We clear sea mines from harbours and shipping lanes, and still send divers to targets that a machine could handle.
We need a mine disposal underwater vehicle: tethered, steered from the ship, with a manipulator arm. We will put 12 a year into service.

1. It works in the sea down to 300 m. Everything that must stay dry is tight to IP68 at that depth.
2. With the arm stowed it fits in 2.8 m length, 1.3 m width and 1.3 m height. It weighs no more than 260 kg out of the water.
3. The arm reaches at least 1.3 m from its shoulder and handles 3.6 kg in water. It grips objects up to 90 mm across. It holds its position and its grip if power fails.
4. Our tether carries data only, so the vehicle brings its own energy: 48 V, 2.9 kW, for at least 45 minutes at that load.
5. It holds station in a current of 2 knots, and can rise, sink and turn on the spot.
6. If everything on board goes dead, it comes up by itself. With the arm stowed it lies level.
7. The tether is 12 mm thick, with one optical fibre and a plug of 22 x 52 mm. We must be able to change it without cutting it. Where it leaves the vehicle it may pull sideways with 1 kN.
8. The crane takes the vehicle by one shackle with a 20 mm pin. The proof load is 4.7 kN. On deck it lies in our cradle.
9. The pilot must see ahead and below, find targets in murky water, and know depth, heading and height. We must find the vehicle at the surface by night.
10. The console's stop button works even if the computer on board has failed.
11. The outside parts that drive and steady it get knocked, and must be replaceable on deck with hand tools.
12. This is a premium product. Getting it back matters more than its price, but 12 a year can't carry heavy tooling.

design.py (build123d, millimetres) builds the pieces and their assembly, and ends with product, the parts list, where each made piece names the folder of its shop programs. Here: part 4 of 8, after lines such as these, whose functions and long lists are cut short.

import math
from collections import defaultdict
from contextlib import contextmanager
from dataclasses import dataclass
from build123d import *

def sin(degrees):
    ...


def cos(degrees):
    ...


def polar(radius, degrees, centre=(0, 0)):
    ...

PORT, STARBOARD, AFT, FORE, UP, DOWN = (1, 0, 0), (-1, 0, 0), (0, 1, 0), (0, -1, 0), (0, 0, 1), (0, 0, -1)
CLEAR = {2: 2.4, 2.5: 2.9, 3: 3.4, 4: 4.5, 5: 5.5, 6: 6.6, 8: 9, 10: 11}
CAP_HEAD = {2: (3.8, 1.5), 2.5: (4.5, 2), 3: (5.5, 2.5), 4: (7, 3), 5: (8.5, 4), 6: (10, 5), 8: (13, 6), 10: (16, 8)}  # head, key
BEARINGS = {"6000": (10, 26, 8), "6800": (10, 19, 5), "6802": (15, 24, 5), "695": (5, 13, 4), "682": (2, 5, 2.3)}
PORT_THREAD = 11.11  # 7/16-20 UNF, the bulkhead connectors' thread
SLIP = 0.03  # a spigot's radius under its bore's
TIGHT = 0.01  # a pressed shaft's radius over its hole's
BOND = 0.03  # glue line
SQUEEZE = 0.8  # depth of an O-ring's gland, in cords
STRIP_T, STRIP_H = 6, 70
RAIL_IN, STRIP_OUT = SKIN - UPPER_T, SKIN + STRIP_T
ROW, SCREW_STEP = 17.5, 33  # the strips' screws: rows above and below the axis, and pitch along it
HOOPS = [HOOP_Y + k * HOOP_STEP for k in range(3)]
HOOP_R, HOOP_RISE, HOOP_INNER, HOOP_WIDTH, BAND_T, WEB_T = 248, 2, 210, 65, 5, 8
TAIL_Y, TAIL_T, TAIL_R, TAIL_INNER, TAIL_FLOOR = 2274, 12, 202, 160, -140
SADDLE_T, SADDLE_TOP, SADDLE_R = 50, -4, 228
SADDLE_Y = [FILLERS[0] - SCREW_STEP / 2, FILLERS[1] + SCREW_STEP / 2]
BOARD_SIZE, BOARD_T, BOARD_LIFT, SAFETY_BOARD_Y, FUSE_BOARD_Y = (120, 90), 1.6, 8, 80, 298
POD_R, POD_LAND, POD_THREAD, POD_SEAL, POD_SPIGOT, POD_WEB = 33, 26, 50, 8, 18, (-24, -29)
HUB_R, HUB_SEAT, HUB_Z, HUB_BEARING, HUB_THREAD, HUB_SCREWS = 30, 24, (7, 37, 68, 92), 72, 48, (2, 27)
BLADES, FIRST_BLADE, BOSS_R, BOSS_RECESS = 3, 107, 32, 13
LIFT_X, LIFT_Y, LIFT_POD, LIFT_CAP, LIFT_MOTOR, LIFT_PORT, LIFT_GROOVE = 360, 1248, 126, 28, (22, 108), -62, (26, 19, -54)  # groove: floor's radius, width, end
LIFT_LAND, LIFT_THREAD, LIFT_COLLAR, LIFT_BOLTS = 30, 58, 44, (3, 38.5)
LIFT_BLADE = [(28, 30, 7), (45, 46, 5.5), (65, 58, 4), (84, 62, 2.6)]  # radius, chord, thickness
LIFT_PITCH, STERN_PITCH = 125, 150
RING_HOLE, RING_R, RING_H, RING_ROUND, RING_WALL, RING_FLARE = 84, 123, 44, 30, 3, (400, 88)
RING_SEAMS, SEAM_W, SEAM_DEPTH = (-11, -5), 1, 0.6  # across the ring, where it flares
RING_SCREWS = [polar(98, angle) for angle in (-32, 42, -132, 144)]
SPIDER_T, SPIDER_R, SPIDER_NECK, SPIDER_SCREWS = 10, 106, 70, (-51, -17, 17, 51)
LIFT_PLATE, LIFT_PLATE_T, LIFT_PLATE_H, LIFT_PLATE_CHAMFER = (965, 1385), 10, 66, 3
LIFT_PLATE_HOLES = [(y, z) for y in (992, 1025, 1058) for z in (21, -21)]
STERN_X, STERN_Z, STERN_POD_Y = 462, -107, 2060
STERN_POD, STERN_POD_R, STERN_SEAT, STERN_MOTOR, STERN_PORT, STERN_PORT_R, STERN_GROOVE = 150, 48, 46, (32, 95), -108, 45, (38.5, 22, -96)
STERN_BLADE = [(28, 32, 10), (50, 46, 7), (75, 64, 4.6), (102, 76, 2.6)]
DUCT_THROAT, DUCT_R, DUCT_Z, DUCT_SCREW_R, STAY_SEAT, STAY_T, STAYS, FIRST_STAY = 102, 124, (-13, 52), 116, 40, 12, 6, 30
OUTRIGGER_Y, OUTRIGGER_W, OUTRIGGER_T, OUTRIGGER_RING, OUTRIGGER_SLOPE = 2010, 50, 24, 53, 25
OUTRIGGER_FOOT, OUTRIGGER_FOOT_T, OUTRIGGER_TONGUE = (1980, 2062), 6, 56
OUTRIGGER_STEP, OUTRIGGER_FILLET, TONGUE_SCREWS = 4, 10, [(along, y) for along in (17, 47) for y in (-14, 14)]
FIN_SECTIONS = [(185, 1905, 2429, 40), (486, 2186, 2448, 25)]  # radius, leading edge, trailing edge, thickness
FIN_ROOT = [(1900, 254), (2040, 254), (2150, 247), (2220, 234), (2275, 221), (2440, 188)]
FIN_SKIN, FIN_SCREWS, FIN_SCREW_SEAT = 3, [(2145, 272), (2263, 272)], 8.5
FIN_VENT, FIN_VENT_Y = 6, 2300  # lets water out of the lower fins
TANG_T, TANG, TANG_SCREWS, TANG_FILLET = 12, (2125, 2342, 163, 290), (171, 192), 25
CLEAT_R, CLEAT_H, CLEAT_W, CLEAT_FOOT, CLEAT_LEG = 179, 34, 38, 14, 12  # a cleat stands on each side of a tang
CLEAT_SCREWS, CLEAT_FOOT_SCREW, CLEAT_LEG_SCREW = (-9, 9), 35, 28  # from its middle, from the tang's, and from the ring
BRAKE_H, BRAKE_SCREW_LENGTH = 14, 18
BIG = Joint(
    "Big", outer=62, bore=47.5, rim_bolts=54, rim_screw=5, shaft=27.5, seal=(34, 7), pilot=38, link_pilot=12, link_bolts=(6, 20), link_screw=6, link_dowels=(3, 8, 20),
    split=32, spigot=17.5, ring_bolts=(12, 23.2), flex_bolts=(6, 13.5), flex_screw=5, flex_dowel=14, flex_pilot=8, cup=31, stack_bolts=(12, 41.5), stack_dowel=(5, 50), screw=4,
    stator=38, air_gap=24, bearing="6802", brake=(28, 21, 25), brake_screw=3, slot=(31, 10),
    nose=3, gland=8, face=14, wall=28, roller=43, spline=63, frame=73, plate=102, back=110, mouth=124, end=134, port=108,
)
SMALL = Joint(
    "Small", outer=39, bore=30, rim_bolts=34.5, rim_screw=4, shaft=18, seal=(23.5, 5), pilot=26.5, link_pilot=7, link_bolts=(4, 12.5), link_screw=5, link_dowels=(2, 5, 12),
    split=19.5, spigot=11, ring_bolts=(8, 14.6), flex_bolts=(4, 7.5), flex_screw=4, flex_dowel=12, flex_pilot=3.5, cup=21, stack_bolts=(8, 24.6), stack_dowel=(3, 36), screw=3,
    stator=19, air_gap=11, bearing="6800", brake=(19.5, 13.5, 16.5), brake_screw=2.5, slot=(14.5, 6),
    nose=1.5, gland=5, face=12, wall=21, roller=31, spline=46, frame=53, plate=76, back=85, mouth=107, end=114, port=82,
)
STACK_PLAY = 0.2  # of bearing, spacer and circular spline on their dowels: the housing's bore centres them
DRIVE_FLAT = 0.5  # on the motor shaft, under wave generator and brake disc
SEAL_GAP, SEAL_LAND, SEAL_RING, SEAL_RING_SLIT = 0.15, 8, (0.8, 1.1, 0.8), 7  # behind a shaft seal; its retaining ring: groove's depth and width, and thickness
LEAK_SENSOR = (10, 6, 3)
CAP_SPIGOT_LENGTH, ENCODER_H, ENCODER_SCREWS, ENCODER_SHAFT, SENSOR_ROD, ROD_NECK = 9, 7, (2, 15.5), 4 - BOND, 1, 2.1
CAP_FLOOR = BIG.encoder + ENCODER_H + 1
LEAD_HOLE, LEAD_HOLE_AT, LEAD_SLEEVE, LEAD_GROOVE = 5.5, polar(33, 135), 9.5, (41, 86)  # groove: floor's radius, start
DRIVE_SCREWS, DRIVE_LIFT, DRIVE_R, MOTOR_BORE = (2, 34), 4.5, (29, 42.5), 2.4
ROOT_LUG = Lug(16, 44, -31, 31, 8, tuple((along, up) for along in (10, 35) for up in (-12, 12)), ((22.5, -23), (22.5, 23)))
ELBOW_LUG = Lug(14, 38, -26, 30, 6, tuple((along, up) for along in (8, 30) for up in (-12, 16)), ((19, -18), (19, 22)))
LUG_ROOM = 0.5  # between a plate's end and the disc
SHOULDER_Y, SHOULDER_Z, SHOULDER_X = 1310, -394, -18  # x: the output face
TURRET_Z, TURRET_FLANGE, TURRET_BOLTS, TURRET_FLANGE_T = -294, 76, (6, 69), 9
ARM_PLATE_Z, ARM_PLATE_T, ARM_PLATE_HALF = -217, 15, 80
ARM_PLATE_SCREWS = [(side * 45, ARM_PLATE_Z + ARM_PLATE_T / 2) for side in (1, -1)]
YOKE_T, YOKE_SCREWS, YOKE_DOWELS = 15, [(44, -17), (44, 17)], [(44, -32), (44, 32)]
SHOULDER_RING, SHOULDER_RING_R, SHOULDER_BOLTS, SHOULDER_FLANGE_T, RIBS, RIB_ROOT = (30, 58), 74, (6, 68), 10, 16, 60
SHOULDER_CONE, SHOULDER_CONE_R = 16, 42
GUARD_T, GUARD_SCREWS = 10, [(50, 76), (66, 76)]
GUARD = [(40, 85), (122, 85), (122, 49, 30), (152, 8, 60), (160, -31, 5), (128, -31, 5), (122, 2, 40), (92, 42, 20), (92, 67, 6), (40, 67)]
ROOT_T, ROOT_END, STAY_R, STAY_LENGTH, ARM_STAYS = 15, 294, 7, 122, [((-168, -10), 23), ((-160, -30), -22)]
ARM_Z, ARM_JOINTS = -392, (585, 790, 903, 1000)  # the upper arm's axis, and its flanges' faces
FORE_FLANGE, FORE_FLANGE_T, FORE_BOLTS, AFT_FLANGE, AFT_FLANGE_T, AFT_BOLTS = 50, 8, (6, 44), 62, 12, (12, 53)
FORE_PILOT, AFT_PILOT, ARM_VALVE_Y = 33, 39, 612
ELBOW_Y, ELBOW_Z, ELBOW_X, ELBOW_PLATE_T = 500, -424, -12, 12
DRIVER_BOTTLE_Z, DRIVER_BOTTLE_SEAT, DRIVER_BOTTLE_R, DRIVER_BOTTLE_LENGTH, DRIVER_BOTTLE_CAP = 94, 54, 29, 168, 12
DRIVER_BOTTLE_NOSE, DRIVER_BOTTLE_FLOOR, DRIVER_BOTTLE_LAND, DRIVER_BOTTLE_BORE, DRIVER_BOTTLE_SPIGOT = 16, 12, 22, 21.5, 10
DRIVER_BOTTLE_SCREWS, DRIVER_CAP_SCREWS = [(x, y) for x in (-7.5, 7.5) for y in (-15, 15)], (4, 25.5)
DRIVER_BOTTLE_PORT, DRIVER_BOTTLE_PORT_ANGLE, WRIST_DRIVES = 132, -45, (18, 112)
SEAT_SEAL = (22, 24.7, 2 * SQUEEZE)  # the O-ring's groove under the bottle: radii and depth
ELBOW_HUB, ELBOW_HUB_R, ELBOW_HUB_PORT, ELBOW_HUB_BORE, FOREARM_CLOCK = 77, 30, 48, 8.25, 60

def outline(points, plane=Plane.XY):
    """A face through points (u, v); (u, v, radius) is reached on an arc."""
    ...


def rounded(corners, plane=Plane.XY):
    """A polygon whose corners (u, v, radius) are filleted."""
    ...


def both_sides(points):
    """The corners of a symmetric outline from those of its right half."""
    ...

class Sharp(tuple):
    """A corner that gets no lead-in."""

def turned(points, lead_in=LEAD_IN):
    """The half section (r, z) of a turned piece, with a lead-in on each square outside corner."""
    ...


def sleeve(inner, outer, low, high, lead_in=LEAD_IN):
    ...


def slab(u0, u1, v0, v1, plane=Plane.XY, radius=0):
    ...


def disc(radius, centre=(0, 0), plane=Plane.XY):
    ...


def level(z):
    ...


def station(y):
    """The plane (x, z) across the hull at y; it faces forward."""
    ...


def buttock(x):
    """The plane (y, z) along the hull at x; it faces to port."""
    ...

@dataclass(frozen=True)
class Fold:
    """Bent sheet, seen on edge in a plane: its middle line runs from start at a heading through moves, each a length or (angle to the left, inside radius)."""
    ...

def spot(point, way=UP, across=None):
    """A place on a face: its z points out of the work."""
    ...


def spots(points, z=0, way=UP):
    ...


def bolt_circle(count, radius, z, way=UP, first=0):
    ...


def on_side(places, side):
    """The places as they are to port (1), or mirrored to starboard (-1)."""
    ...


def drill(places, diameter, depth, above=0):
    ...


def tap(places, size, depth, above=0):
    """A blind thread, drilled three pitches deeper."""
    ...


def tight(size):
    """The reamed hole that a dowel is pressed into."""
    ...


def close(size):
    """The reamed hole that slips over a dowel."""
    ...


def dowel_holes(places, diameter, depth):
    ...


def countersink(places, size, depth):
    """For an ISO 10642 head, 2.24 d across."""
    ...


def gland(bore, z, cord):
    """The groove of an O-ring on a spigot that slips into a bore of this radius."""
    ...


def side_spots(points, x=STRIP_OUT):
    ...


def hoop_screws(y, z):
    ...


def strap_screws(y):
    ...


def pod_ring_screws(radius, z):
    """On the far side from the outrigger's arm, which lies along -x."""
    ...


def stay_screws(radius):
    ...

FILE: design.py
def blade_section(radius, chord, thickness, pitch):
    """Both faces are alike, since the propeller pushes both ways."""
    angle = math.degrees(math.atan(pitch / (2 * math.pi * radius)))
    plane = Plane((radius - 3 * (radius < HUB_R), 0, (HUB_Z[0] + 1 + HUB_Z[1]) / 2), x_dir=(0, cos(angle), sin(angle)), z_dir=PORT)
    faces = [Edge.make_three_point_arc((k * chord / 2, k * 0.6), (0, k * thickness / 2), (-k * chord / 2, k * 0.6)) for k in (1, -1)]
    return plane * Wire(faces + [Edge.make_line((k * chord / 2, -0.6), (k * chord / 2, 0.6)) for k in (1, -1)])


def propeller(sections, pitch, tip):
    blade = Solid.make_loft([blade_section(*section, pitch) for section in sections]) & Solid.make_cylinder(tip, HUB_Z[2])
    with BuildPart() as part:
        revolve(sleeve(HUB_SEAT + 0.2, BOSS_R, HUB_Z[0] + 1, HUB_Z[1], 0), Axis.Z)
        add([Rot(0, 0, FIRST_BLADE + 360 * k / BLADES) * blade for k in range(BLADES)])
        drill(bolt_circle(*HUB_SCREWS, HUB_Z[1]), CLEAR[3], HUB_Z[1])
        drill([Pos(0, 0, BOSS_RECESS)], 2 * HUB_R + 0.4, BOSS_RECESS)
    return part.part


def make_lift_propeller():
    return propeller(LIFT_BLADE, LIFT_PITCH, RING_HOLE - 2)


def make_stern_propeller():
    return propeller(STERN_BLADE, STERN_PITCH, DUCT_THROAT - 2)


def make_duct():
    """Its round nose has a pad for each stay."""
    (front, rear), nose = DUCT_Z, DUCT_R - DUCT_SCREW_R
    centre = front + nose + 0.5
    with BuildPart() as duct:
        revolve(turned([(DUCT_R, centre, nose), (DUCT_R - 5, rear, 400), (DUCT_THROAT + 8, rear), (DUCT_THROAT, HUB_Z[1] - 6, 40), (DUCT_THROAT, HUB_Z[0] + 3), (*polar(nose, 225, (DUCT_SCREW_R, centre)), 34)], 0), Axis.Z)
        extrude([disc(4, polar(DUCT_SCREW_R, FIRST_STAY + 360 * k / STAYS), level(front)) for k in range(STAYS)], nose)
        drill(bolt_circle(STAYS, DUCT_SCREW_R, front, DOWN, FIRST_STAY), 2.7, 15)
    return duct.part


def make_duct_stays():
    low = DUCT_Z[0] - STAY_T
    with BuildPart() as stays:
        revolve(sleeve(STAY_SEAT + 0.15, STAY_SEAT + 7, low, DUCT_Z[0]), Axis.Z)
        rod = Solid.extrude(slab(-4, 4, low + 2, DUCT_Z[0], buttock(STAY_SEAT + 3), 3), (DUCT_SCREW_R + 2 - STAY_SEAT, 0, 0))
        add([Rot(0, 0, FIRST_STAY + 360 * k / STAYS) * rod for k in range(STAYS)])
        drill(bolt_circle(STAYS, DUCT_SCREW_R, DUCT_Z[0], UP, FIRST_STAY), 3.9, STAY_T)
        drill(bolt_circle(STAYS, DUCT_SCREW_R, low, DOWN, FIRST_STAY), 9, 6)
        drill(stay_screws(STAY_SEAT + 6), CLEAR[4], 8)
        drill(stay_screws(STAY_SEAT + 8), 7.6, 2)
    return stays.part


def tongue():
    """On top of the foot's tongue, where its bend ends: x runs down it and y aft from the outrigger's middle."""
    (x, z), _ = list(outrigger_foot_fold().walk())[2]
    return spot((x, OUTRIGGER_Y, z), (sin(OUTRIGGER_SLOPE), 0, cos(OUTRIGGER_SLOPE)), (cos(OUTRIGGER_SLOPE), 0, -sin(OUTRIGGER_SLOPE))) * Pos(0, 0, OUTRIGGER_FOOT_T / 2)


OUTRIGGER = Plane((STERN_X, OUTRIGGER_Y, STERN_Z), x_dir=PORT, z_dir=FORE).location


def tongue_seen_from_pod():
    """Where it starts along the outrigger, and its height from the outrigger's middle, negative since it lies under it."""
    return tuple((Rot(0, 0, OUTRIGGER_SLOPE) * OUTRIGGER.inverse() * tongue()).position)[:2]


def tongue_screws():
    height = OUTRIGGER_T / 2 - OUTRIGGER_STEP - tongue_seen_from_pod()[1]
    return [tongue() * place for place in spots(TONGUE_SCREWS, height)]


def make_outrigger():
    """Drawn about the pod's axis in the hull's x and z; the same piece serves both sides. Its root is stepped, and lies on the foot's tongue."""
    root, half, r = STRIP_OUT + OUTRIGGER_FOOT_T - STERN_X, OUTRIGGER_T / 2, OUTRIGGER_FILLET
    start, pad = tongue_seen_from_pod()
    end, step = start + OUTRIGGER_TONGUE, half - OUTRIGGER_STEP
    at_root = lambda v: ((root - v * sin(OUTRIGGER_SLOPE)) / cos(OUTRIGGER_SLOPE), v)
    run_out = lambda rise: end + math.sqrt(r**2 - (r - rise) ** 2)
    slope = Plane(Rot(0, 0, -OUTRIGGER_SLOPE) * Pos(0, 0, -OUTRIGGER_W / 2))
    with BuildPart() as arm:
        with BuildSketch(slope) as sketch:
            add(disc(OUTRIGGER_RING))
            add(outline([(0, half), (run_out(OUTRIGGER_STEP), half), (end, step, -r), at_root(step), at_root(-half), (start, pad), (end, pad), (run_out(-half - pad), -half, -r), (0, -half)]))
            fillet([v for v in sketch.vertices() if -OUTRIGGER_RING < v.X < 0], r)
            add(disc(STERN_SEAT), mode=Mode.SUBTRACT)
        extrude(amount=OUTRIGGER_W)
        tap([spot((root, -ROW - STERN_Z, z), STARBOARD) for z, _ in hoop_screws(0, 0)], 8, 17)
        drill([OUTRIGGER.inverse() * place for place in tongue_screws()], CLEAR[6], step - pad)
        countersink([Rot(0, 0, -OUTRIGGER_SLOPE) * p for p in pod_ring_screws(OUTRIGGER_RING - 0.5, 0)], 4, 8)
    return arm.part


def outrigger_foot_fold():
    t, top, radius = OUTRIGGER_FOOT_T, STRIP_H / 2 - 3, 1.5 * OUTRIGGER_FOOT_T
    return Fold(station(OUTRIGGER_FOOT[1]), (STRIP_OUT + t / 2, top), -90, (top + 26, (90 - OUTRIGGER_SLOPE, radius), OUTRIGGER_TONGUE), t)


def make_outrigger_foot_port():
    with BuildPart() as foot:
        extrude(outrigger_foot_fold().section(), OUTRIGGER_FOOT[1] - OUTRIGGER_FOOT[0])
        drill(side_spots(hoop_screws(OUTRIGGER_Y, ROW) + hoop_screws(OUTRIGGER_Y, -ROW), STRIP_OUT + OUTRIGGER_FOOT_T), CLEAR[8], OUTRIGGER_FOOT_T)
        drill([tongue() * place for place in spots(TONGUE_SCREWS)], 6, OUTRIGGER_FOOT_T)
    return foot.part


def make_outrigger_foot_starboard():
    return mirror(make_outrigger_foot_port(), Plane.YZ)


def lift_plate_screws():
    return hoop_screws(HOOPS[1], ROW) + hoop_screws(HOOPS[1], -ROW) + strap_screws(HOOPS[1])


def make_lift_plate_port():
    face = STRIP_OUT + LIFT_PLATE_T
    with BuildPart() as plate:
        extrude(slab(*LIFT_PLATE, -LIFT_PLATE_H / 2, LIFT_PLATE_H / 2, buttock(STRIP_OUT), 8), LIFT_PLATE_T)
        chamfer(plate.edges().group_by(Axis.X)[-1], LIFT_PLATE_CHAMFER)
        countersink(side_spots(lift_plate_screws(), face), 8, LIFT_PLATE_T)
        countersink([spot((STRIP_OUT, LIFT_Y + y, 0), STARBOARD) for y in SPIDER_SCREWS], 6, LIFT_PLATE_T)
        drill(side_spots(LIFT_PLATE_HOLES, face), CLEAR[5], LIFT_PLATE_T)
    return plate.part


def make_lift_plate_starboard():
    return mirror(make_lift_plate_port(), Plane.YZ)


SPIDER_ROOT = STRIP_OUT + LIFT_PLATE_T - LIFT_X


def spider_plan(play=0):
    return disc(SPIDER_R - 8 + play) + slab(SPIDER_ROOT - play, 0, -SPIDER_NECK - play, SPIDER_NECK + play) + [disc(8 + play, (x, side * y)) for x, y in RING_SCREWS for side in (1, -1)]


def make_lift_spider():
    """Lies between the fairing's halves, and holds the pod on three arms.."""
    with BuildPart() as spider:
        with BuildSketch(level(-SPIDER_T / 2)):
            add(spider_plan())
            add(disc(RING_HOLE), mode=Mode.SUBTRACT)
            add(disc(LIFT_COLLAR + 2))
            add([Rot(0, 0, 120 * k) * slab(0, RING_HOLE + 2, -6, 6) for k in range(3)])
            add(disc(POD_R + 0.15), mode=Mode.SUBTRACT)
        extrude(amount=SPIDER_T)
        drill(bolt_circle(*LIFT_BOLTS, SPIDER_T / 2) + spots([(x, side * y) for x, y in RING_SCREWS for side in (1, -1)], SPIDER_T / 2), 5, SPIDER_T)
        tap([spot((SPIDER_ROOT, y, 0), STARBOARD) for y in SPIDER_SCREWS], 6, 9 + 1.5)
    return spider.part


def ring_plan(z, inset, root):
    """A circle that flares out to the hull."""
    flare, angle = RING_FLARE
    centre, radius = polar(RING_R + flare, angle), flare + inset
    x, y = polar(RING_R - inset, angle)
    wide = centre[1] - math.sqrt(radius**2 - (root - centre[0]) ** 2)
    return outline([(root, -wide), (x, -y, radius), (x, y, RING_R - inset), (root, wide, radius)], level(z))


def ring_body(wall):
    """The section is a quarter ellipse."""
    root, high, deep = STRIP_OUT + 1 - LIFT_X + (wall and LIFT_PLATE_T + wall), RING_H - wall, RING_ROUND - wall / 2
    return Solid.make_loft([ring_plan(high * sin(a) / sin(78), wall + deep * (1 - cos(a)) / (1 - cos(78)), root).outer_wire() for a in range(0, 79, 13)])


def fairing_room():
    with BuildPart() as room:
        add(ring_body(RING_WALL))
        drill([Pos(0, 0, RING_H)], 2 * (RING_HOLE + RING_WALL), RING_H)
        drill(spots(RING_SCREWS, RING_H), 16, RING_H)
    return room.part


def make_fairing_core():
    """Poured into each half, and pared back to clear the spider."""
    with BuildPart() as core:
        add(fairing_room())
        extrude(spider_plan(1), SPIDER_T / 2 + 1, dir=UP, mode=Mode.SUBTRACT)
    return core.part


def make_lift_fairing():
    """One half of the ring; turned over, it is the other."""
    with BuildPart() as seams:
        for x in RING_SEAMS:
            extrude(slab(x - SEAM_W / 2, x + SEAM_W / 2, -2 * RING_R, 2 * RING_R), RING_H)
        extrude(slab(0, 2 * RING_R, -SEAM_W / 2, SEAM_W / 2), RING_H)
        add(ring_body(SEAM_DEPTH), mode=Mode.SUBTRACT)
        revolve(sleeve(RING_HOLE + 5, RING_HOLE + 5 + SEAM_W, RING_H - SEAM_DEPTH, RING_H, 0), Axis.Z)
    with BuildPart() as fairing:
        add(ring_body(0))
        add(seams.part, mode=Mode.SUBTRACT)
        add(fairing_room(), mode=Mode.SUBTRACT)
        revolve(turned([(0, 0), (RING_HOLE, 0), (RING_HOLE, RING_H - 3), (RING_HOLE + 3, RING_H, -3), (0, RING_H)], 0), Axis.Z, mode=Mode.SUBTRACT)
        extrude(spider_plan(0.3), SPIDER_T / 2, dir=UP, mode=Mode.SUBTRACT)
        extrude(slab(SPIDER_ROOT - 20, SPIDER_ROOT + 0.3, -200, 200), LIFT_PLATE_H / 2 + 0.5, mode=Mode.SUBTRACT)
        drill([spot((4 - RING_HOLE, 0, RING_H / 2), PORT)], 16, 10)
        drill(spots(RING_SCREWS, RING_H), CLEAR[5], RING_H)
        drill(spots(RING_SCREWS, RING_H), 9.5, RING_H - SPIDER_T / 2 - 27)
    return fairing.part


def make_lower_lift_fairing():
    return make_lift_fairing()


# ---------------------------------------------------------------- fins: x across, y aft, z out from the hull's axis


def foil(radius, leading, trailing, thickness, skin=0):
    """A NACA four-digit section with a blunt trailing edge."""
    nose, chord = leading + 1.6 * skin, trailing - leading - 16 * skin
    steps = [1 - cos(7.5 * k) for k in range(13)]
    half = [(thickness - 2 * skin) * 5 * (0.2969 * math.sqrt(s) - 0.126 * s - 0.3516 * s**2 + 0.2843 * s**3 - 0.1015 * s**4) + 0.8 * s for s in steps]
    side = [Vector(x, nose + s * chord, radius) for x, s in zip(half, steps)]
    faces = [Edge.make_spline([Vector(k * p.X, p.Y, p.Z) for p in side], [Vector(k * half[1], 0, 0), side[-1] - side[-2] + Vector((k - 1) * (half[-1] - half[-2]), 0, 0)], parameters=list(range(13)), scale=False) for k in (1, -1)]
    return Wire(faces + [Edge.make_line(*(face @ 1 for face in faces))])

def tang_outline(x):
    front, rear, low, high = TANG
    return rounded([(TAIL_Y + TAIL_T, low), (rear, low), (rear, high), (front, high), (front, 257), (TAIL_Y + TAIL_T, 226, TANG_FILLET)], buttock(x))


def fin_room():
    front, rear, low, high = TANG
    with BuildPart() as room:
        add(Solid.make_loft([foil(*section, FIN_SKIN) for section in FIN_SECTIONS], True))
        extrude(slab(front - 8, rear + 120, low, high + 5, buttock(0)), 30, both=True, mode=Mode.SUBTRACT)
        extrude(slab(1900, 2500, FIN_SECTIONS[1][0] - FIN_SKIN, 500, buttock(0)), 30, both=True, mode=Mode.SUBTRACT)
    return room.part


def make_fin_core():
    """Poured into the upper fins."""
    with BuildPart() as core:
        add(fin_room())
        extrude(slab(1900, 2500, 0, FIN_ROOT[0][1], buttock(0)), 30, both=True, mode=Mode.SUBTRACT)
    return core.part


def make_fin():
    """A skin that floods from its open root, with a sleeve for the tang and a rounded tip."""
    front, rear, low, high = TANG
    tip = FIN_SECTIONS[1][0]
    with BuildPart() as seam:
        extrude(slab(-30, 30, 1900, FIN_SECTIONS[1][2] - 40, level(tip - 2 * SEAM_W)), SEAM_W)
        extrude(Face(foil(tip - 2 * SEAM_W, *FIN_SECTIONS[1][1:], SEAM_DEPTH)), SEAM_W, dir=UP, mode=Mode.SUBTRACT)
    with BuildPart() as fin:
        add(Solid.make_loft([foil(*section) for section in FIN_SECTIONS], True))
        revolve(Face(foil(*FIN_SECTIONS[1])) & slab(-30, 0, 1900, 2500, level(tip)), Axis((0, 0, tip), AFT), 180)
        add(fin_room(), mode=Mode.SUBTRACT)
        add(seam.part, mode=Mode.SUBTRACT)
        drill([Pos(0, FIN_VENT_Y, tip + 15)], FIN_VENT, 25)
        extrude(outline(FIN_ROOT + [(FIN_ROOT[-1][0], low), (FIN_ROOT[0][0], low)], buttock(0)), 30, both=True, mode=Mode.SUBTRACT)
        extrude(slab(front - 0.4, rear + 0.4, low, high, buttock(0)), TANG_T / 2 + 0.15, both=True, mode=Mode.SUBTRACT)
        drill(side_spots(FIN_SCREWS, 25), CLEAR[6], 50)
        for side in (1, -1):
            drill(on_side(side_spots(FIN_SCREWS, 25), side), 11.5, 25 - FIN_SCREW_SEAT)
    return fin.part


def make_fin_tang():
    with BuildPart() as tang:
        extrude(tang_outline(-TANG_T / 2), TANG_T)
        drill(side_spots(FIN_SCREWS, TANG_T / 2), 6, TANG_T)
        tap([spot((0, TAIL_Y + TAIL_T, r), FORE) for r in TANG_SCREWS], 6, 12)
        drill(side_spots([(TAIL_Y + TAIL_T + CLEAT_LEG_SCREW, CLEAT_R + r) for r in CLEAT_SCREWS], TANG_T / 2), CLEAR[8], TANG_T)
    return tang.part


def make_tang_cleat():
    """Drawn from the tang's middle and the ring's aft face."""
    tang, end = TANG_T / 2, TANG[1] - TAIL_Y - TAIL_T
    leg, toe = tang + CLEAT_LEG, tang + CLEAT_W
    with BuildPart() as cleat:
        extrude(outline([(tang, 0), (toe, 0), (toe, CLEAT_FOOT), (leg, CLEAT_FOOT), (leg, end), (tang, end)], level(-CLEAT_H / 2)), CLEAT_H)
        drill([spot((CLEAT_FOOT_SCREW, 0, r), FORE) for r in CLEAT_SCREWS], CLEAR[8], CLEAT_FOOT)
        for r, diameter in zip(CLEAT_SCREWS, (CLEAR[8], 8)):
            drill([spot((leg, CLEAT_LEG_SCREW, r), PORT)], diameter, CLEAT_LEG)
    return cleat.part


# ---------------------------------------------------------------- arm joints


def joint_inside(j):
    """The housing's bore, from its mouth to its pilot: the stack's seat, a close land that backs the shaft seal and holds a second one, the seal's gland and its retaining ring's groove."""
    heel, land, (depth, width, _) = j.gland + j.seal[1], j.shaft + SEAL_GAP, SEAL_RING
    outer, ring, floor = j.seal[0], j.gland - width, j.shaft + SQUEEZE * 2
    low, high = second_seal_z(j) - 1.36, second_seal_z(j) + 1.36
    return [(j.bore + 0.7, j.mouth), (j.bore, j.mouth - 2), (j.bore, j.wall), (j.split + 1, j.wall), (j.split + 1, j.wall - 1.5), (j.shaft + 1.2, j.wall - 1.5), (land, heel + SEAL_LAND),
            Sharp((land, high)), (floor, high), (floor, low), Sharp((land, low)), Sharp((land, heel)), (outer, heel),
            Sharp((outer, j.gland)), (outer + depth, j.gland), (outer + depth, ring), Sharp((outer, ring)), (outer, j.nose), (j.pilot, j.nose), (j.pilot, j.face)]


def second_seal_z(j):
    return j.gland + j.seal[1] + SEAL_LAND / 2


def cap_screws(j, z, way=UP):
    return bolt_circle(8 if j is BIG else 4, j.rim_bolts, z, way, 0 if j is BIG else 45)


def mount_screws(j, z, way=DOWN):
    return bolt_circle(6 if j is BIG else 4, j.rim_bolts, z, way, 0 if j is BIG else 45)


def stack_screws(j, z, way=UP):
    return bolt_circle(*j.stack_bolts, z, way, 180 / j.stack_bolts[0])


def ring_screws(j, z):
    return bolt_circle(*j.ring_bolts, z, UP, 180 / j.ring_bolts[0])


def link_screws(j, z, way=DOWN):
    return bolt_circle(*j.link_bolts, z, way, 180 / j.link_bolts[0])


def link_dowels(j, z, way=DOWN):
    """They carry the torque, and stand half in the shaft and half in the link."""
    return bolt_circle(j.link_dowels[0], j.link_bolts[1], z, way)


def link_holes(j, place, thickness):
    """In a link that lies under this place."""
    drill([place], 2 * j.link_pilot, thickness)
    drill([place * p for p in link_screws(j, 0, UP)], CLEAR[j.link_screw], thickness)
    drill([place * p for p in link_dowels(j, 0, UP)], close(j.link_dowels[1]), thickness)


def flex_dowels(j, z):
    return bolt_circle(*j.flex_bolts, z, UP, 180 / j.flex_bolts[0])


def stack_dowels(j, z):
    """They stand in the housing, clock bearing, spacer and circular spline, and back the clamped stack against the reducer's peak torque."""
    return bolt_circle(4, j.stack_bolts[1], z)


def stack_dowel_depth(j):
    return j.stack_dowel[1] - (j.frame - 2 - j.wall)


def stack_holes(j, low, high):
    drill(stack_screws(j, high), CLEAR[j.screw], high - low)
    drill(stack_dowels(j, high), j.stack_dowel[0] + STACK_PLAY, high - low)


def brake_screws(j, z):
    return bolt_circle(3, j.brake[2], z, UP, 90)


def joint_port(j, radius, depth=2):
    return spot((radius - depth, 0, j.port), PORT)


def housing_holes(j, caps):
    tap(stack_screws(j, j.wall), j.screw, 2.3 * j.screw)
    dowel_holes(stack_dowels(j, j.wall), tight(j.stack_dowel[0]), stack_dowel_depth(j))
    tap(caps, j.rim_screw, j.rim_screw + 6.5)


def side_port(j, radius, seat=19):
    drill([spot((radius, 0, j.port), PORT)], seat, 2, 2)
    drill([joint_port(j, radius)], PORT_THREAD, radius - j.bore)


def make_turret_housing():
    j, top = BIG, ARM_PLATE_Z - TURRET_Z
    with BuildPart() as housing:
        revolve(turned(joint_inside(j) + [(j.outer, j.face), (j.outer, top - TURRET_FLANGE_T), (TURRET_FLANGE, top - TURRET_FLANGE_T), (TURRET_FLANGE, top), (j.outer, top), (j.outer, j.mouth)]), Axis.Z)
        housing_holes(j, cap_screws(j, j.mouth)[1:])
        drill(bolt_circle(*TURRET_BOLTS, top, UP, 30), CLEAR[6], TURRET_FLANGE_T)
        side_port(j, j.outer, 23)
    return housing.part


def rib_flutes(j, low):
    """The wide flutes that leave the ribs standing."""
    flute = outline([polar(j.outer + 3, -9.9), polar(j.outer, -9.3), (*polar(RIB_ROOT, -4.6), -7.5), (*polar(RIB_ROOT, 4.6), RIB_ROOT), (*polar(j.outer, 9.3), -7.5), polar(j.outer + 3, 9.9)], level(low))
    return [Rot(0, 0, 360 * k / RIBS) * flute for k in range(RIBS)]


def make_shoulder_housing():
    j, (ring, ribs) = BIG, [x - SHOULDER_X for x in SHOULDER_RING]
    with BuildPart() as housing:
        revolve(turned(joint_inside(j) + [(RIB_ROOT, j.face), (RIB_ROOT, ring - SHOULDER_FLANGE_T), (SHOULDER_RING_R, ring - SHOULDER_FLANGE_T), (SHOULDER_RING_R, ring), (j.outer, ring), (j.outer, j.mouth)]), Axis.Z)
        extrude(rib_flutes(j, ribs + 1), j.mouth - ribs, mode=Mode.SUBTRACT)
        housing_holes(j, cap_screws(j, j.mouth)[1:])
        drill(bolt_circle(*SHOULDER_BOLTS, ring), CLEAR[5], SHOULDER_FLANGE_T)
        side_port(j, RIB_ROOT)
    return housing.part


BOTTLE_SEAT = spot((DRIVER_BOTTLE_SEAT, 0, DRIVER_BOTTLE_Z), PORT, DOWN)


def make_elbow_housing():
    j, seat = BIG, BOTTLE_SEAT
    with BuildPart() as housing:
        revolve(turned(joint_inside(j) + [(j.outer, j.face), (j.outer, j.mouth)]), Axis.Z)
        housing_holes(j, cap_screws(j, j.mouth)[1:])
        tap(mount_screws(j, j.face), j.rim_screw, 10)
        drill([seat * Pos(0, 0, 10)], 2 * DRIVER_BOTTLE_R + 0.6, 10)
        drill([seat], DRIVER_BOTTLE_NOSE, 10)
        drill([seat * place for place in spots(DRIVER_BOTTLE_SCREWS)], 5, 14)
        extrude(seat * (disc(SEAT_SEAL[1]) - disc(SEAT_SEAL[0])), -SEAT_SEAL[2], mode=Mode.SUBTRACT)
    return housing.part


def make_wrist_housing():
    j = SMALL
    with BuildPart() as housing:
        revolve(turned(joint_inside(j) + [(j.outer, j.face), (j.outer, j.mouth)]), Axis.Z)
        housing_holes(j, cap_screws(j, j.mouth))
        tap(mount_screws(j, j.face), j.rim_screw, 10.5)
        side_port(j, j.outer)
    return housing.part


def cap_inside(j, floor):
    spigot, tip = j.bore - SLIP, j.mouth - CAP_SPIGOT_LENGTH
    return [(0, floor), (spigot - 4, floor), (spigot - 4, tip), (spigot, tip), (spigot, j.mouth)]


def cap_gland(j):
    gland(j.bore, j.mouth - CAP_SPIGOT_LENGTH / 2 - 0.5, 2)


def make_joint_cap():
    j = BIG
    with BuildPart() as cap:
        revolve(turned(cap_inside(j, CAP_FLOOR) + [(j.outer, j.mouth), (j.outer, j.end), (0, j.end)]), Axis.Z)
        cap_gland(j)
        drill(cap_screws(j, j.end)[1:], CLEAR[5], j.end - j.mouth)
    return cap.part


def make_shoulder_cap():
    j = BIG
    top = j.mouth + SHOULDER_CONE
    with BuildPart() as cap:
        revolve(turned(cap_inside(j, CAP_FLOOR) + [(j.outer - 1, j.mouth), (j.outer - 1, j.mouth + 4), (SHOULDER_CONE_R, top), (0, top)]), Axis.Z)
        cap_gland(j)
        drill(cap_screws(j, top)[1:], CLEAR[5], SHOULDER_CONE)
        drill(cap_screws(j, top)[1:], 9.5, SHOULDER_CONE - 3)
        drill([Pos(22, 0, top)], PORT_THREAD, top - CAP_FLOOR)
    return cap.part


def make_vent_block():
    """Screws into the shoulder cap. The drum is tested under vacuum through it, and it lets out any pressure inside."""
    with BuildPart() as case:
        extrude(slab(-22, 36, -38, 38, radius=24), 16)
        chamfer(case.edges().group_by(Axis.Z)[-1], 2)
        revolve(sleeve(0, PORT_THREAD / 2, -9, 0), Axis.Z)
    return case.part


def make_wrist_cap():
    j = SMALL
    with BuildPart() as cap:
        revolve(turned(cap_inside(j, j.mouth) + [(j.outer, j.mouth), (j.outer, j.end), (0, j.end)]), Axis.Z)
        cap_gland(j)
        drill(cap_screws(j, j.end), CLEAR[4], j.end - j.mouth)
        drill([Pos(0, 0, j.end)], PORT_THREAD, j.end - j.mouth)
    return cap.part


def output_shaft(j):
    """Its tip centres the flexspline. The holes for the flexspline's dowels are drilled and reamed through the flexspline's own, and the two stay a pair."""
    seat, tip, pilot = j.roller + 2, flex_face(j) - 0.5, j.flex_pilot - 0.01
    _, dowel, length = j.link_dowels
    with BuildPart() as shaft:
        revolve(turned([(0, -3), (j.link_pilot - SLIP, -3), (j.link_pilot - SLIP, 0), (j.shaft, 0), (j.shaft, j.wall), (j.spigot - 0.01, j.wall), (j.spigot - 0.01, seat), (pilot, seat), (pilot, tip), (0, tip)]), Axis.Z)
        tap(link_screws(j, 0), j.link_screw, 2 * j.link_screw + 0.7)
        dowel_holes(link_dowels(j, 0), tight(dowel), length / 2)
        tap(ring_screws(j, j.wall), j.screw, 1.5 * j.screw + 2.3)
        tap(bolt_circle(*j.flex_bolts, seat), j.flex_screw, 10)
        dowel_holes(flex_dowels(j, seat), tight(j.flex_screw), j.flex_dowel - j.screw)
        dowel_holes([Pos(0, 0, tip)], close(2 * SENSOR_ROD), tip - j.roller + 8)
    return shaft.part


def shaft_seal(j):
    z, (outer, width) = j.gland, j.seal
    with BuildPart() as seal:
        revolve(turned([(j.shaft - 0.02, z), (outer + 0.04, z), (outer + 0.04, z + width), Sharp((j.shaft + 0.05, z + width)), (j.shaft + 0.05, z + 3), (j.shaft - 0.02, z + 2)]), Axis.Z)
    return seal.part


def seal_ring(j):
    """A single turn of flat wire, wound into its groove ahead of the seal."""
    depth, _, thickness = SEAL_RING
    with BuildPart() as ring:
        revolve(sleeve(j.shaft + 3, j.seal[0] + depth, j.gland - thickness, j.gland, 0), Axis.Z)
        extrude(slab(0, j.outer, -SEAL_RING_SLIT / 2, SEAL_RING_SLIT / 2, level(j.gland)), -thickness, mode=Mode.SUBTRACT)
    return ring.part


def make_leak_sensor():
    """Watches pressure and humidity in a room that is closed under vacuum, so it finds a leak in any attitude.."""
    length, width, height = LEAK_SENSOR
    with BuildPart() as sensor:
        extrude(slab(-length / 2, length / 2, -width / 2, width / 2, radius=1), height)
    return sensor.part


def leak_sensor_y(j):
    """On the brake, beside the encoder."""
    return -j.brake[0] + LEAK_SENSOR[1] / 2 + 0.8


def roller_outer(j):
    with BuildPart() as ring:
        revolve(sleeve(j.split + 0.1, j.bore - 0.01, j.wall, j.roller), Axis.Z)
        stack_holes(j, j.wall, j.roller)
    return ring.part


def roller_inner(j):
    with BuildPart() as ring:
        revolve(sleeve(j.spigot, j.split, j.wall, j.roller), Axis.Z)
        drill(ring_screws(j, j.roller), CLEAR[j.screw], j.roller - j.wall)
    return ring.part


def gear_spacer(j):
    with BuildPart() as spacer:
        revolve(sleeve(j.stack_bolts[1] - j.screw + 0.3, j.bore - SLIP, j.roller, j.spline), Axis.Z)
        stack_holes(j, j.roller, j.spline)
    return spacer.part


def flex_face(j):
    """Where the flexspline's screws bear."""
    return j.roller + j.screw + 2


def flexspline(j):
    boss, top = j.ring_bolts[1] - CAP_HEAD[j.screw][0] / 2 - 0.5, flex_face(j)
    with BuildPart() as cup:
        revolve(turned([(j.flex_pilot, j.roller + 2), (boss, j.roller + 2), (boss, top - 1), (j.cup, top - 1), (j.cup, j.frame), (j.cup - 1, j.frame), (j.cup - 1, top), (j.flex_pilot, top)], 0), Axis.Z)
        drill(bolt_circle(*j.flex_bolts, top), CLEAR[j.flex_screw], j.screw)
        drill(flex_dowels(j, top), close(j.flex_screw), j.screw)
    return cup.part


def circular_spline(j):
    with BuildPart() as ring:
        revolve(sleeve(j.cup + 0.1, j.bore - SLIP, j.spline, j.frame, 0.3), Axis.Z)
        stack_holes(j, j.spline, j.frame)
    return ring.part


def journal(j):
    return BEARINGS[j.bearing][0] / 2


def wave_generator(j):
    with BuildPart() as cam:
        revolve(sleeve(journal(j) - 1, j.cup - 1.1, j.spline + 1, j.frame), Axis.Z)
        extrude(slab(*above_flat(j, SLIP), level(j.spline + 1)), j.frame - j.spline - 2)
    return cam.part


def frame_groove(plane=Plane.XY):
    """The elbow's supply comes in from the driver bottle along this."""
    half = BIG.slot[1] / 2
    return slab(-half, half, LEAD_GROOVE[1], BIG.plate + 2 * half, plane, 0.9 * half)


def motor_frame(j):
    seat, front = BEARINGS[j.bearing][1] / 2, j.frame + 7
    with BuildPart() as frame:
        revolve(turned([(j.cup + 0.6, j.frame), (j.bore - SLIP, j.frame), (j.bore - SLIP, j.frame + 5), (j.core, j.frame + 5), (j.core, j.plate), (j.stator + BOND, j.plate), (j.stator + BOND, front + 2), (j.stator - 1.5, front + 2), (j.stator - 1.5, front),
                        (seat, front), (seat, j.frame + 2), (seat - 1.5, j.frame + 2), (seat - 1.5, j.frame + 0.8), (j.cup + 0.6, j.frame + 0.8)]), Axis.Z)
        drill(stack_screws(j, j.plate), CLEAR[j.screw], j.plate - j.frame)
        if j is BIG:
            extrude(frame_groove(buttock(LEAD_GROOVE[0])), j.bore, mode=Mode.SUBTRACT)
    return frame.part


def wire_slot(j, z=0):
    floor, width = j.slot
    return slab(floor, j.core + width, -width / 2, width / 2, level(z), 0.45 * width)


def motor_plate(j):
    """The brake lies in its recess. Its slot faces the port, and gives the wires room to bend."""
    seat, spigot, lip, recess = BEARINGS[j.bearing][1] / 2 + BOND, j.plate - 1.5, j.tail + BEARINGS[j.bearing][2], j.brake[0] + 0.2
    with BuildPart() as plate:
        revolve(turned([(seat, spigot), (j.stator, spigot), (j.stator, j.plate), (j.core, j.plate), (j.core, j.back), (recess, j.back), (recess, j.brake_seat), (seat - 1.5, j.brake_seat), (seat - 1.5, lip), (seat, lip)]), Axis.Z)
        extrude(wire_slot(j, spigot), j.back - spigot, mode=Mode.SUBTRACT)
        drill(stack_screws(j, j.back), CLEAR[j.screw], j.back - j.plate)
        drill(brake_screws(j, j.brake_seat), j.brake_screw, j.brake_seat - spigot)
        if j is BIG:
            drill(bolt_circle(*DRIVE_SCREWS, j.back, UP, 90), 3, j.back - spigot)
            drill([Pos(*LEAD_HOLE_AT, j.back)], LEAD_HOLE, j.back - spigot)
    return plate.part


def make_lead_sleeve():
    """Keeps the motor's wires off the plate's edge."""
    with BuildPart() as tube:
        revolve(sleeve(LEAD_HOLE / 2 - 1, LEAD_HOLE / 2 - BOND, -LEAD_SLEEVE, 0, 0), Axis.Z)
    return tube.part


def stator(j):
    with BuildPart() as part:
        revolve(sleeve(j.air_gap, j.stator, j.frame + 9, j.plate - 2), Axis.Z)
    return part.part


def rotor(j):
    with BuildPart() as part:
        revolve(sleeve(journal(j) + 1.5 + BOND, j.air_gap - 0.5, j.frame + 11, j.plate - 4), Axis.Z)
    return part.part


def drive_flats(j):
    """From and to, along the motor shaft."""
    return [(j.spline + 1, j.frame - 0.5), (j.tail + 6.5, j.brake_seat + 5 if j is BIG else j.encoder + 3)]


def above_flat(j, play=0):
    return journal(j) - 1 - DRIVE_FLAT + play, journal(j), -journal(j), journal(j)


def rod_bearing_z(j):
    return j.encoder + 3 - BEARINGS["682"][2] - 0.5


def motor_shaft(j):
    """Its rear end is bored for the sensor rod's bearing, in the chucking that turns its journal."""
    r, end, seat, floor = journal(j), j.encoder + 3, close(BEARINGS["682"][1]) / 2, rod_bearing_z(j)
    brake = [(r - 1 - BOND, j.tail + 6), (r - 1 - BOND, j.brake_seat + 5), (ENCODER_SHAFT, j.brake_seat + 5)] if j is BIG else [(ENCODER_SHAFT, j.tail + 6)]
    bore = [Sharp((seat, end)), (seat, floor), Sharp((ROD_NECK, floor)), Sharp((ROD_NECK, floor - 3)), (MOTOR_BORE, floor - 3)]
    with BuildPart() as shaft:
        revolve(turned([Sharp((MOTOR_BORE, j.spline + 1)), (r - 1 - BOND, j.spline + 1), (r - 1 - BOND, j.frame), (r + 0.005, j.frame), (r + 0.005, j.frame + 7), (r + 1.5, j.frame + 7), (r + 1.5, j.tail), (r + 0.005, j.tail), (r + 0.005, j.tail + 6)]
                       + brake + [(ENCODER_SHAFT, end)] + bore, 0.3), Axis.Z)
        for start, stop in drive_flats(j):
            extrude(slab(*above_flat(j), level(start)), stop - start, mode=Mode.SUBTRACT)
    return shaft.part


def sensor_rod(j):
    """Brings the output's angle back through the hollow motor shaft to the encoder. A ball bearing in that shaft's end centres it 2 mm from its code ring."""
    with BuildPart() as rod:
        revolve(sleeve(0, SENSOR_ROD - TIGHT, j.roller - 8, j.encoder + ENCODER_H - 0.5, 0), Axis.Z)
    return rod.part


def brake_case(j):
    case, room = j.brake[0], j.brake[1] + 0.2
    with BuildPart() as brake:
        revolve(turned([(room, j.brake_seat), (case, j.brake_seat), (case, j.encoder), (ENCODER_SHAFT + 1, j.encoder), (ENCODER_SHAFT + 1, j.brake_seat + 5.2), (room, j.brake_seat + 5.2)]), Axis.Z)
        drill(brake_screws(j, j.encoder), CLEAR[j.brake_screw], BRAKE_H)
        drill(bolt_circle(*ENCODER_SCREWS, j.encoder), 3, 7)
    return brake.part


def brake_disc(j):
    with BuildPart() as part:
        revolve(sleeve(journal(j) - 1, j.brake[1], j.brake_seat + 1, j.brake_seat + 5), Axis.Z)
        extrude(slab(*above_flat(j, SLIP), level(j.brake_seat + 1)), 4)
    return part.part


def make_brake():
    return brake_case(BIG)


def make_brake_disc():
    return brake_disc(BIG)


def make_wrist_brake():
    return brake_case(SMALL)


def make_wrist_brake_disc():
    return brake_disc(SMALL)


def make_encoder_head():
    with BuildPart() as head:
        extrude(slab(-ENCODER_SCREWS[1] - 4, ENCODER_SCREWS[1] + 4, -4.5, 4.5, radius=4), 3)
        extrude(disc(12), ENCODER_H)
        drill([Pos(0, 0, ENCODER_H)], 18.4, ENCODER_H)
        drill(bolt_circle(*ENCODER_SCREWS, 3), CLEAR[3], 3)
    return head.part


def make_motor_code_ring():
    with BuildPart() as ring:
        revolve(sleeve(ENCODER_SHAFT + BOND, 9, 0.5, 3, 0), Axis.Z)
    return ring.part


def make_output_code_ring():
    with BuildPart() as ring:
        revolve(sleeve(SENSOR_ROD + BOND, 9, 4, ENCODER_H - 0.5, 0), Axis.Z)
    return ring.part


def make_joint_drive():
    """A ring-shaped servo drive on two feet. The supply plugs in from below, through a notch."""
    top = DRIVE_LIFT + BOARD_T
    with BuildPart() as drive:
        revolve(sleeve(*DRIVE_R, DRIVE_LIFT, top, 0), Axis.Z)
        extrude(slab(35, DRIVE_R[1], -4, 4), top, mode=Mode.SUBTRACT)
        extrude([disc(3, polar(DRIVE_SCREWS[1], angle)) for angle in (90, 270)], DRIVE_LIFT)
        extrude([Rot(0, 0, angle) * slab(30, 41, -7, 7, level(top)) for angle in (0, 45, 180, 225, 315)], 5)
        drill(bolt_circle(*DRIVE_SCREWS, top, UP, 90), CLEAR[3], top)
    return drive.part


def make_big_output_shaft():
    return output_shaft(BIG)


def make_big_shaft_seal():
    return shaft_seal(BIG)


def make_big_seal_ring():
    return seal_ring(BIG)


def make_big_cross_roller_outer_ring():
    return roller_outer(BIG)


def make_big_cross_roller_inner_ring():
    return roller_inner(BIG)


def make_big_gear_spacer():
    return gear_spacer(BIG)


def make_big_flexspline():
    return flexspline(BIG)


def make_big_circular_spline():
    return circular_spline(BIG)


def make_big_wave_generator():
    return wave_generator(BIG)


def make_big_motor_frame():
    return motor_frame(BIG)


def make_big_motor_plate():
    return motor_plate(BIG)


def make_big_stator():
    return stator(BIG)


def make_big_rotor():
    return rotor(BIG)


def make_big_motor_shaft():
    return motor_shaft(BIG)


def make_big_sensor_rod():
    return sensor_rod(BIG)


def make_small_output_shaft():
    return output_shaft(SMALL)


def make_small_shaft_seal():
    return shaft_seal(SMALL)


def make_small_seal_ring():
    return seal_ring(SMALL)


def make_small_cross_roller_outer_ring():
    return roller_outer(SMALL)


def make_small_cross_roller_inner_ring():
    return roller_inner(SMALL)


def make_small_gear_spacer():
    return gear_spacer(SMALL)


def make_small_flexspline():
    return flexspline(SMALL)


def make_small_circular_spline():
    return circular_spline(SMALL)


def make_small_wave_generator():
    return wave_generator(SMALL)


def make_small_motor_frame():
    return motor_frame(SMALL)


def make_small_motor_plate():
    return motor_plate(SMALL)


def make_small_stator():
    return stator(SMALL)


def make_small_rotor():
    return rotor(SMALL)


def make_small_motor_shaft():
    return motor_shaft(SMALL)


def make_small_sensor_rod():
    return sensor_rod(SMALL)


# ---------------------------------------------------------------- arm links


def make_arm_plate():
    """Hangs the turret between the middle frame and the saddle behind it.."""
    front, rear, narrow = HOOPS[1] + WEB_T / 2, SADDLE_Y[1] - SADDLE_T / 2, ARM_PLATE_SCREWS[0][0] + 12
    top = ARM_PLATE_Z + ARM_PLATE_T
    with BuildPart() as plate:
        extrude(rounded(both_sides([(narrow, front), (narrow, front + 35, 20), (ARM_PLATE_HALF, SHOULDER_Y - 45, 30), (ARM_PLATE_HALF, SHOULDER_Y + 45, 30), (narrow, rear)]), level(ARM_PLATE_Z)), ARM_PLATE_T)
        drill([Pos(0, SHOULDER_Y, top)], 2 * BIG.outer + 0.5, ARM_PLATE_T)
        drill([Pos(0, SHOULDER_Y, 0) * p for p in bolt_circle(*TURRET_BOLTS, top, UP, 30)], 6, ARM_PLATE_T)
        tap([spot((x, y, z), way) for x, z in ARM_PLATE_SCREWS for y, way in ((front, FORE), (rear, AFT))], 8, 22)
    return plate.part


def make_shoulder_yoke():
    """On the turret's output; it carries the shoulder ring."""
    with BuildPart() as yoke:
        extrude(rounded([(-32, -40, 20), (SHOULDER_RING[1], -40, 4), (SHOULDER_RING[1], 40, 4), (-32, 40, 20)]), -YOKE_T)
        link_holes(BIG, Location(), YOKE_T)
        drill(spots(YOKE_SCREWS), CLEAR[8], YOKE_T)
        drill(spots(YOKE_DOWELS), close(8), YOKE_T)
    return yoke.part


RING_TOP, RING_WIDTH = TURRET_Z - YOKE_T - SHOULDER_Z, SHOULDER_RING[1] - SHOULDER_RING[0]
RING_BROW = (-40, RING_TOP), polar(SHOULDER_RING_R, 140)


def bonding_screw():
    """On the ring's brow: the stud for a strap to an anode."""
    high, low = (Vector(*p, RING_WIDTH / 2) for p in RING_BROW)
    return spot(high + (low - high) / 3, (low - high).cross(Vector(UP)))


def make_shoulder_ring():
    """x runs aft and y up from the shoulder's axis, z to port from the ring's seat."""
    r, top, width = SHOULDER_RING_R, RING_TOP, RING_WIDTH
    with BuildPart() as ring:
        with BuildSketch():
            add(disc(r))
            add(outline([(r, 0), (r, top), *RING_BROW]))
            add(disc(BIG.outer + 0.05), mode=Mode.SUBTRACT)
        extrude(amount=width)
        tap(bolt_circle(*SHOULDER_BOLTS, 0, DOWN), 5, 12)
        tap(spots(GUARD_SCREWS, 0, DOWN), 6, 12)
        tap([bonding_screw()], 6, 11.5)
        tap([spot((y, top, x - SHOULDER_RING[0]), AFT) for x, y in YOKE_SCREWS], 8, 17)
        dowel_holes([spot((y, top, x - SHOULDER_RING[0]), AFT) for x, y in YOKE_DOWELS], tight(8), 10)
    return ring.part


def make_hose_guard():
    with BuildPart() as guard:
        extrude(rounded(GUARD), -GUARD_T)
        drill(spots(GUARD_SCREWS), CLEAR[6], GUARD_T)
    return guard.part


def stay_ends():
    return [end for start, angle in ARM_STAYS for end in (start, polar(STAY_LENGTH, angle, start))]


def on_plate(points, disc_x, way, rise):
    """A lug's places in the frame of its plate; way: along x, from the disc."""
    return [(disc_x + way * along, rise + up) for along, up in points]


def root_lap(points):
    return on_plate(points, -ROOT_END, 1, ARM_Z - SHOULDER_Z)


def elbow_lap(points):
    return on_plate(points, ARM_JOINTS[0] - ELBOW_DISC_T - ELBOW_Y, -1, ARM_Z - ELBOW_Z)


def make_root_plate():
    """x runs aft and y up from the shoulder's axis; it lies on the output face."""
    rise, end, window = ARM_Z - SHOULDER_Z, LUG_ROOM - ROOT_END, ROOT_LUG.length + 4 - ROOT_END
    with BuildPart() as plate:
        extrude(rounded([(end, rise - 32), (-175, rise - 30, 30), (-42, -92, 14), (42, -25, 40), (42, 36, 30), (-56, 52, 40), (-175, rise + 32, 30), (end, rise + 32)]), -ROOT_T)
        extrude(rounded([(-165, -21, 4), (-46, -64, 6), (-46, 28, 6)]), -ROOT_T, mode=Mode.SUBTRACT)
        extrude(slab(window, -184, rise - 10, rise + 10, radius=6), -ROOT_T, mode=Mode.SUBTRACT)
        link_holes(BIG, Location(), ROOT_T)
        drill(spots(stay_ends()), 5, ROOT_T)
        drill(spots(root_lap(ROOT_LUG.screws)), ROOT_LUG.screw, ROOT_T)
        drill(spots(root_lap(ROOT_LUG.dowels)), tight(8), ROOT_T)
    return plate.part


def make_arm_stay():
    """Lies along x, on a flat."""
    with BuildPart() as stay:
        extrude(disc(STAY_R, (0, STAY_R - 2), buttock(-9)), STAY_LENGTH + 18)
        extrude(slab(-10, STAY_LENGTH + 10, -STAY_R, STAY_R), -3, mode=Mode.SUBTRACT)
        ends = spots([(0, 0), (STAY_LENGTH, 0)], 2 * STAY_R - 2)
        drill(ends, CLEAR[5], 2 * STAY_R)
        drill(ends, 9.5, 2 * STAY_R - 8)
    return stay.part


def lug_plan(lug, x):
    """x: the face that the plate lies on; the lug stands toward -x."""
    return slab(x - lug.thickness, x, lug.low, lug.high)


def end_disc(radius, thickness, pilot, bolts, size, lug, x):
    """Closes the upper arm. Its seat is z = 0, and its lug lies beyond z = thickness."""
    with BuildPart() as end:
        revolve(turned([(0, 4), (pilot, 4), (pilot, 0), (radius, 0), (radius, thickness), (0, thickness)]), Axis.Z)
        extrude(lug_plan(lug, x).moved(Pos(0, 0, thickness)), lug.length)
        drill(bolt_circle(*bolts, thickness, UP, 180 / bolts[0]), size, thickness)
        for points, diameter in ((lug.screws, CLEAR[lug.screw]), (lug.dowels, close(8))):
            drill([spot((x, up, thickness + along), PORT) for along, up in points], diameter, lug.thickness)
    return end.part


ROOT_DISC_T, ROOT_LUG_X = SHOULDER_Y - ROOT_END - ARM_JOINTS[3], -SHOULDER_X
ELBOW_DISC_T, ELBOW_LUG_X = 12, ELBOW_X + BIG.face - ELBOW_PLATE_T


def make_root_disc():
    return end_disc(AFT_FLANGE, ROOT_DISC_T, AFT_PILOT + 3, AFT_BOLTS, 6, ROOT_LUG, ROOT_LUG_X)


def make_elbow_disc():
    return end_disc(FORE_FLANGE, ELBOW_DISC_T, FORE_PILOT, FORE_BOLTS, 5, ELBOW_LUG, ELBOW_LUG_X)


def flange_screws(bolts, z, way):
    return bolt_circle(*bolts, z, way, 180 / bolts[0])


def make_fore_spool():
    """z runs aft from its front flange's face. The three spools flood."""
    length, t, r, bore = ARM_JOINTS[1] - ARM_JOINTS[0], FORE_FLANGE_T, 36, 30
    ribs = [p for z in range(80, 160, 20) for p in ((r, z), (r + 4, z), (r + 4, z + 8), (r, z + 8))]
    with BuildPart() as spool:
        revolve(turned([(bore, -3), (FORE_PILOT - SLIP, -3), (FORE_PILOT - SLIP, 0), (FORE_FLANGE, 0), (FORE_FLANGE, t), (r + 2, t), (r + 2, 50), (r, 50)] + ribs
                       + [(r, length - t), (FORE_FLANGE, length - t), (FORE_FLANGE, length), (FORE_PILOT, length), (FORE_PILOT, length - 4), (bore, length - 4)]), Axis.Z)
        drill(flange_screws(FORE_BOLTS, t, UP) + flange_screws(FORE_BOLTS, length, UP), CLEAR[5], t)
        drill([spot((-r - 2, 0, ARM_VALVE_Y - ARM_JOINTS[0]), STARBOARD)], 25, 2.5, 1)
        drill([spot((0.5 - r, 0, ARM_VALVE_Y - ARM_JOINTS[0]), STARBOARD)], PORT_THREAD, 8)
    return spool.part

def make_middle_spool():
    length, t, r, bore = ARM_JOINTS[2] - ARM_JOINTS[1], AFT_FLANGE_T, 31, 25
    with BuildPart() as spool:
        revolve(turned([(bore, -3), (FORE_PILOT - SLIP, -3), (FORE_PILOT - SLIP, 0), (FORE_FLANGE, 0), (FORE_FLANGE, 10), (r, 10), (r, length - t - 12), (40, length - t - 12), (40, length - t), (AFT_FLANGE, length - t), (AFT_FLANGE, length),
                        (AFT_PILOT - SLIP, length), (AFT_PILOT - SLIP, length + 3), (bore, length + 3)]), Axis.Z)
        drill(flange_screws(FORE_BOLTS, 10, UP), 5, 10)
        drill(flange_screws(AFT_BOLTS, length, UP), CLEAR[6], t)
    return spool.part


def make_aft_spool():
    length, t, r, bore = ARM_JOINTS[3] - ARM_JOINTS[2], AFT_FLANGE_T, 41, 36.5
    with BuildPart() as spool:
        revolve(turned([(bore, 4), (AFT_PILOT, 4), (AFT_PILOT, 0), (AFT_FLANGE, 0), (AFT_FLANGE, t), (r + 4, t), (r + 4, t + 14), (r, t + 14), (r, length - t - 26), (r + 5, length - t - 26), (r + 5, length - t - 18), (r, length - t - 18), (r, length - t),
                        (AFT_FLANGE, length - t), (AFT_FLANGE, length), (AFT_PILOT + 3 - SLIP, length), (AFT_PILOT + 3 - SLIP, length + 3), (bore, length + 3)]), Axis.Z)
        drill(flange_screws(AFT_BOLTS, t, UP), 6, t)
        drill(flange_screws(AFT_BOLTS, length, UP), CLEAR[6], t)
    return spool.part


def make_relief_valve():
    with BuildPart() as valve:
        revolve(turned([(0, -5), (PORT_THREAD / 2, -5), (PORT_THREAD / 2, 0), (12, 0), (12, 3), (17, 3), (17, 8), (13, 8), (13, 10), (0, 10)], 1), Axis.Z)
    return valve.part


def make_elbow_plate():
    """x runs aft and y up from the elbow's axis; the housing's face lies on z = 0."""
    end, rise, r = ARM_JOINTS[0] - ELBOW_DISC_T - ELBOW_Y - LUG_ROOM, ARM_Z - ELBOW_Z, BIG.outer + 2
    with BuildPart() as plate:
        with BuildSketch(level(-ELBOW_PLATE_T)):
            add(disc(r))
            add(rounded([polar(r, -30), (end, rise - 32), (end, rise + 36), (-14, rise + 68, 30), polar(r, 152)]))
        extrude(amount=ELBOW_PLATE_T)
        drill([Location()], 2 * BIG.pilot + 0.4, ELBOW_PLATE_T)
        drill(mount_screws(BIG, 0, UP), CLEAR[5], ELBOW_PLATE_T)
        drill(spots(elbow_lap(ELBOW_LUG.screws)), ELBOW_LUG.screw, ELBOW_PLATE_T)
        drill(spots(elbow_lap(ELBOW_LUG.dowels)), tight(8), ELBOW_PLATE_T)
    return plate.part


def driver_bottle_port(depth):
    way = polar(1, DRIVER_BOTTLE_PORT_ANGLE)
    return spot((*polar(DRIVER_BOTTLE_R - depth, DRIVER_BOTTLE_PORT_ANGLE), DRIVER_BOTTLE_PORT), (*way, 0), UP)


def make_driver_bottle():
    """Holds the wrist's and the jaw's drives. Its nose centres it on the elbow's drum; four screws inside the O-ring clock it, and hold 110 N m before it lifts."""
    length, nose, land, floor = DRIVER_BOTTLE_LENGTH, DRIVER_BOTTLE_NOSE / 2 - SLIP, DRIVER_BOTTLE_LAND, DRIVER_BOTTLE_FLOOR
    seat = length - DRIVER_BOTTLE_SPIGOT - 2
    with BuildPart() as bottle:
        revolve(turned([(5.25, -5), (nose, -5), (nose, 0), (DRIVER_BOTTLE_R, 0), (DRIVER_BOTTLE_R, length), (land + 0.6, length), (land, length - 1.5), (land, seat), (DRIVER_BOTTLE_BORE, seat - 1), (DRIVER_BOTTLE_BORE, floor), Sharp((5.25, floor))]), Axis.Z)
        drill(spots(DRIVER_BOTTLE_SCREWS, floor), CLEAR[5], floor)
        tap(bolt_circle(*DRIVER_CAP_SCREWS, length, UP, 45), 3, 9)
        drill([driver_bottle_port(0)], 19, 2, 1)
        drill([driver_bottle_port(2)], PORT_THREAD, 8)
    return bottle.part


def make_driver_bottle_cap():
    """Pushed in without turning, once the hose's cores are plugged on."""
    spigot, end = DRIVER_BOTTLE_LAND - SLIP, DRIVER_BOTTLE_CAP + DRIVER_BOTTLE_SPIGOT
    with BuildPart() as cap:
        revolve(turned([(0, 0), (DRIVER_BOTTLE_R, 0), (DRIVER_BOTTLE_R, DRIVER_BOTTLE_CAP), (spigot, DRIVER_BOTTLE_CAP), (spigot, end), (17.5, end), (17.5, 10), (0, 10)]), Axis.Z)
        gland(DRIVER_BOTTLE_LAND, DRIVER_BOTTLE_CAP + DRIVER_BOTTLE_SPIGOT / 2, 2)
        drill([spot((0, 0, 0), DOWN)], PORT_THREAD, 10)
        drill(bolt_circle(*DRIVER_CAP_SCREWS, 0, DOWN, 45), CLEAR[3], DRIVER_BOTTLE_CAP)
    return cap.part


def make_wrist_drives():
    with BuildPart() as drives:
        revolve(sleeve(0, DRIVER_BOTTLE_BORE - 0.1, *WRIST_DRIVES), Axis.Z)
    return drives.part


def forearm_dowels():
    """In the hub's outer end, turned against those in its inner end."""
    return [Rot(0, 0, FOREARM_CLOCK) * place for place in link_dowels(BIG, -ELBOW_HUB)]


def make_elbow_hub():
    """Sets the forearm off to starboard of the upper arm. The hose's cores are spliced to three leads in its bore."""
    j, length, (_, dowel, dowel_length) = BIG, ELBOW_HUB, BIG.link_dowels
    with BuildPart() as hub:
        revolve(turned([(j.link_pilot, 0), (ELBOW_HUB_R, 0), (ELBOW_HUB_R, -length), (j.link_pilot - SLIP, -length), (j.link_pilot - SLIP, -length - 3), (ELBOW_HUB_BORE, -length - 3), (ELBOW_HUB_BORE, -4), (j.link_pilot, -4)]), Axis.Z)
        drill(link_screws(j, 0, UP), CLEAR[6], length)
        dowel_holes(link_dowels(j, 0, UP), close(dowel), dowel_length / 2)
        dowel_holes(forearm_dowels(), tight(dowel), dowel_length / 2)
        drill([hub_port(0)], 19, 2, 1)
        drill([hub_port(2)], PORT_THREAD, 22)
    return hub.part


def hub_port(depth):
    return spot((depth - ELBOW_HUB_R, 0, -ELBOW_HUB_PORT), STARBOARD, AFT)
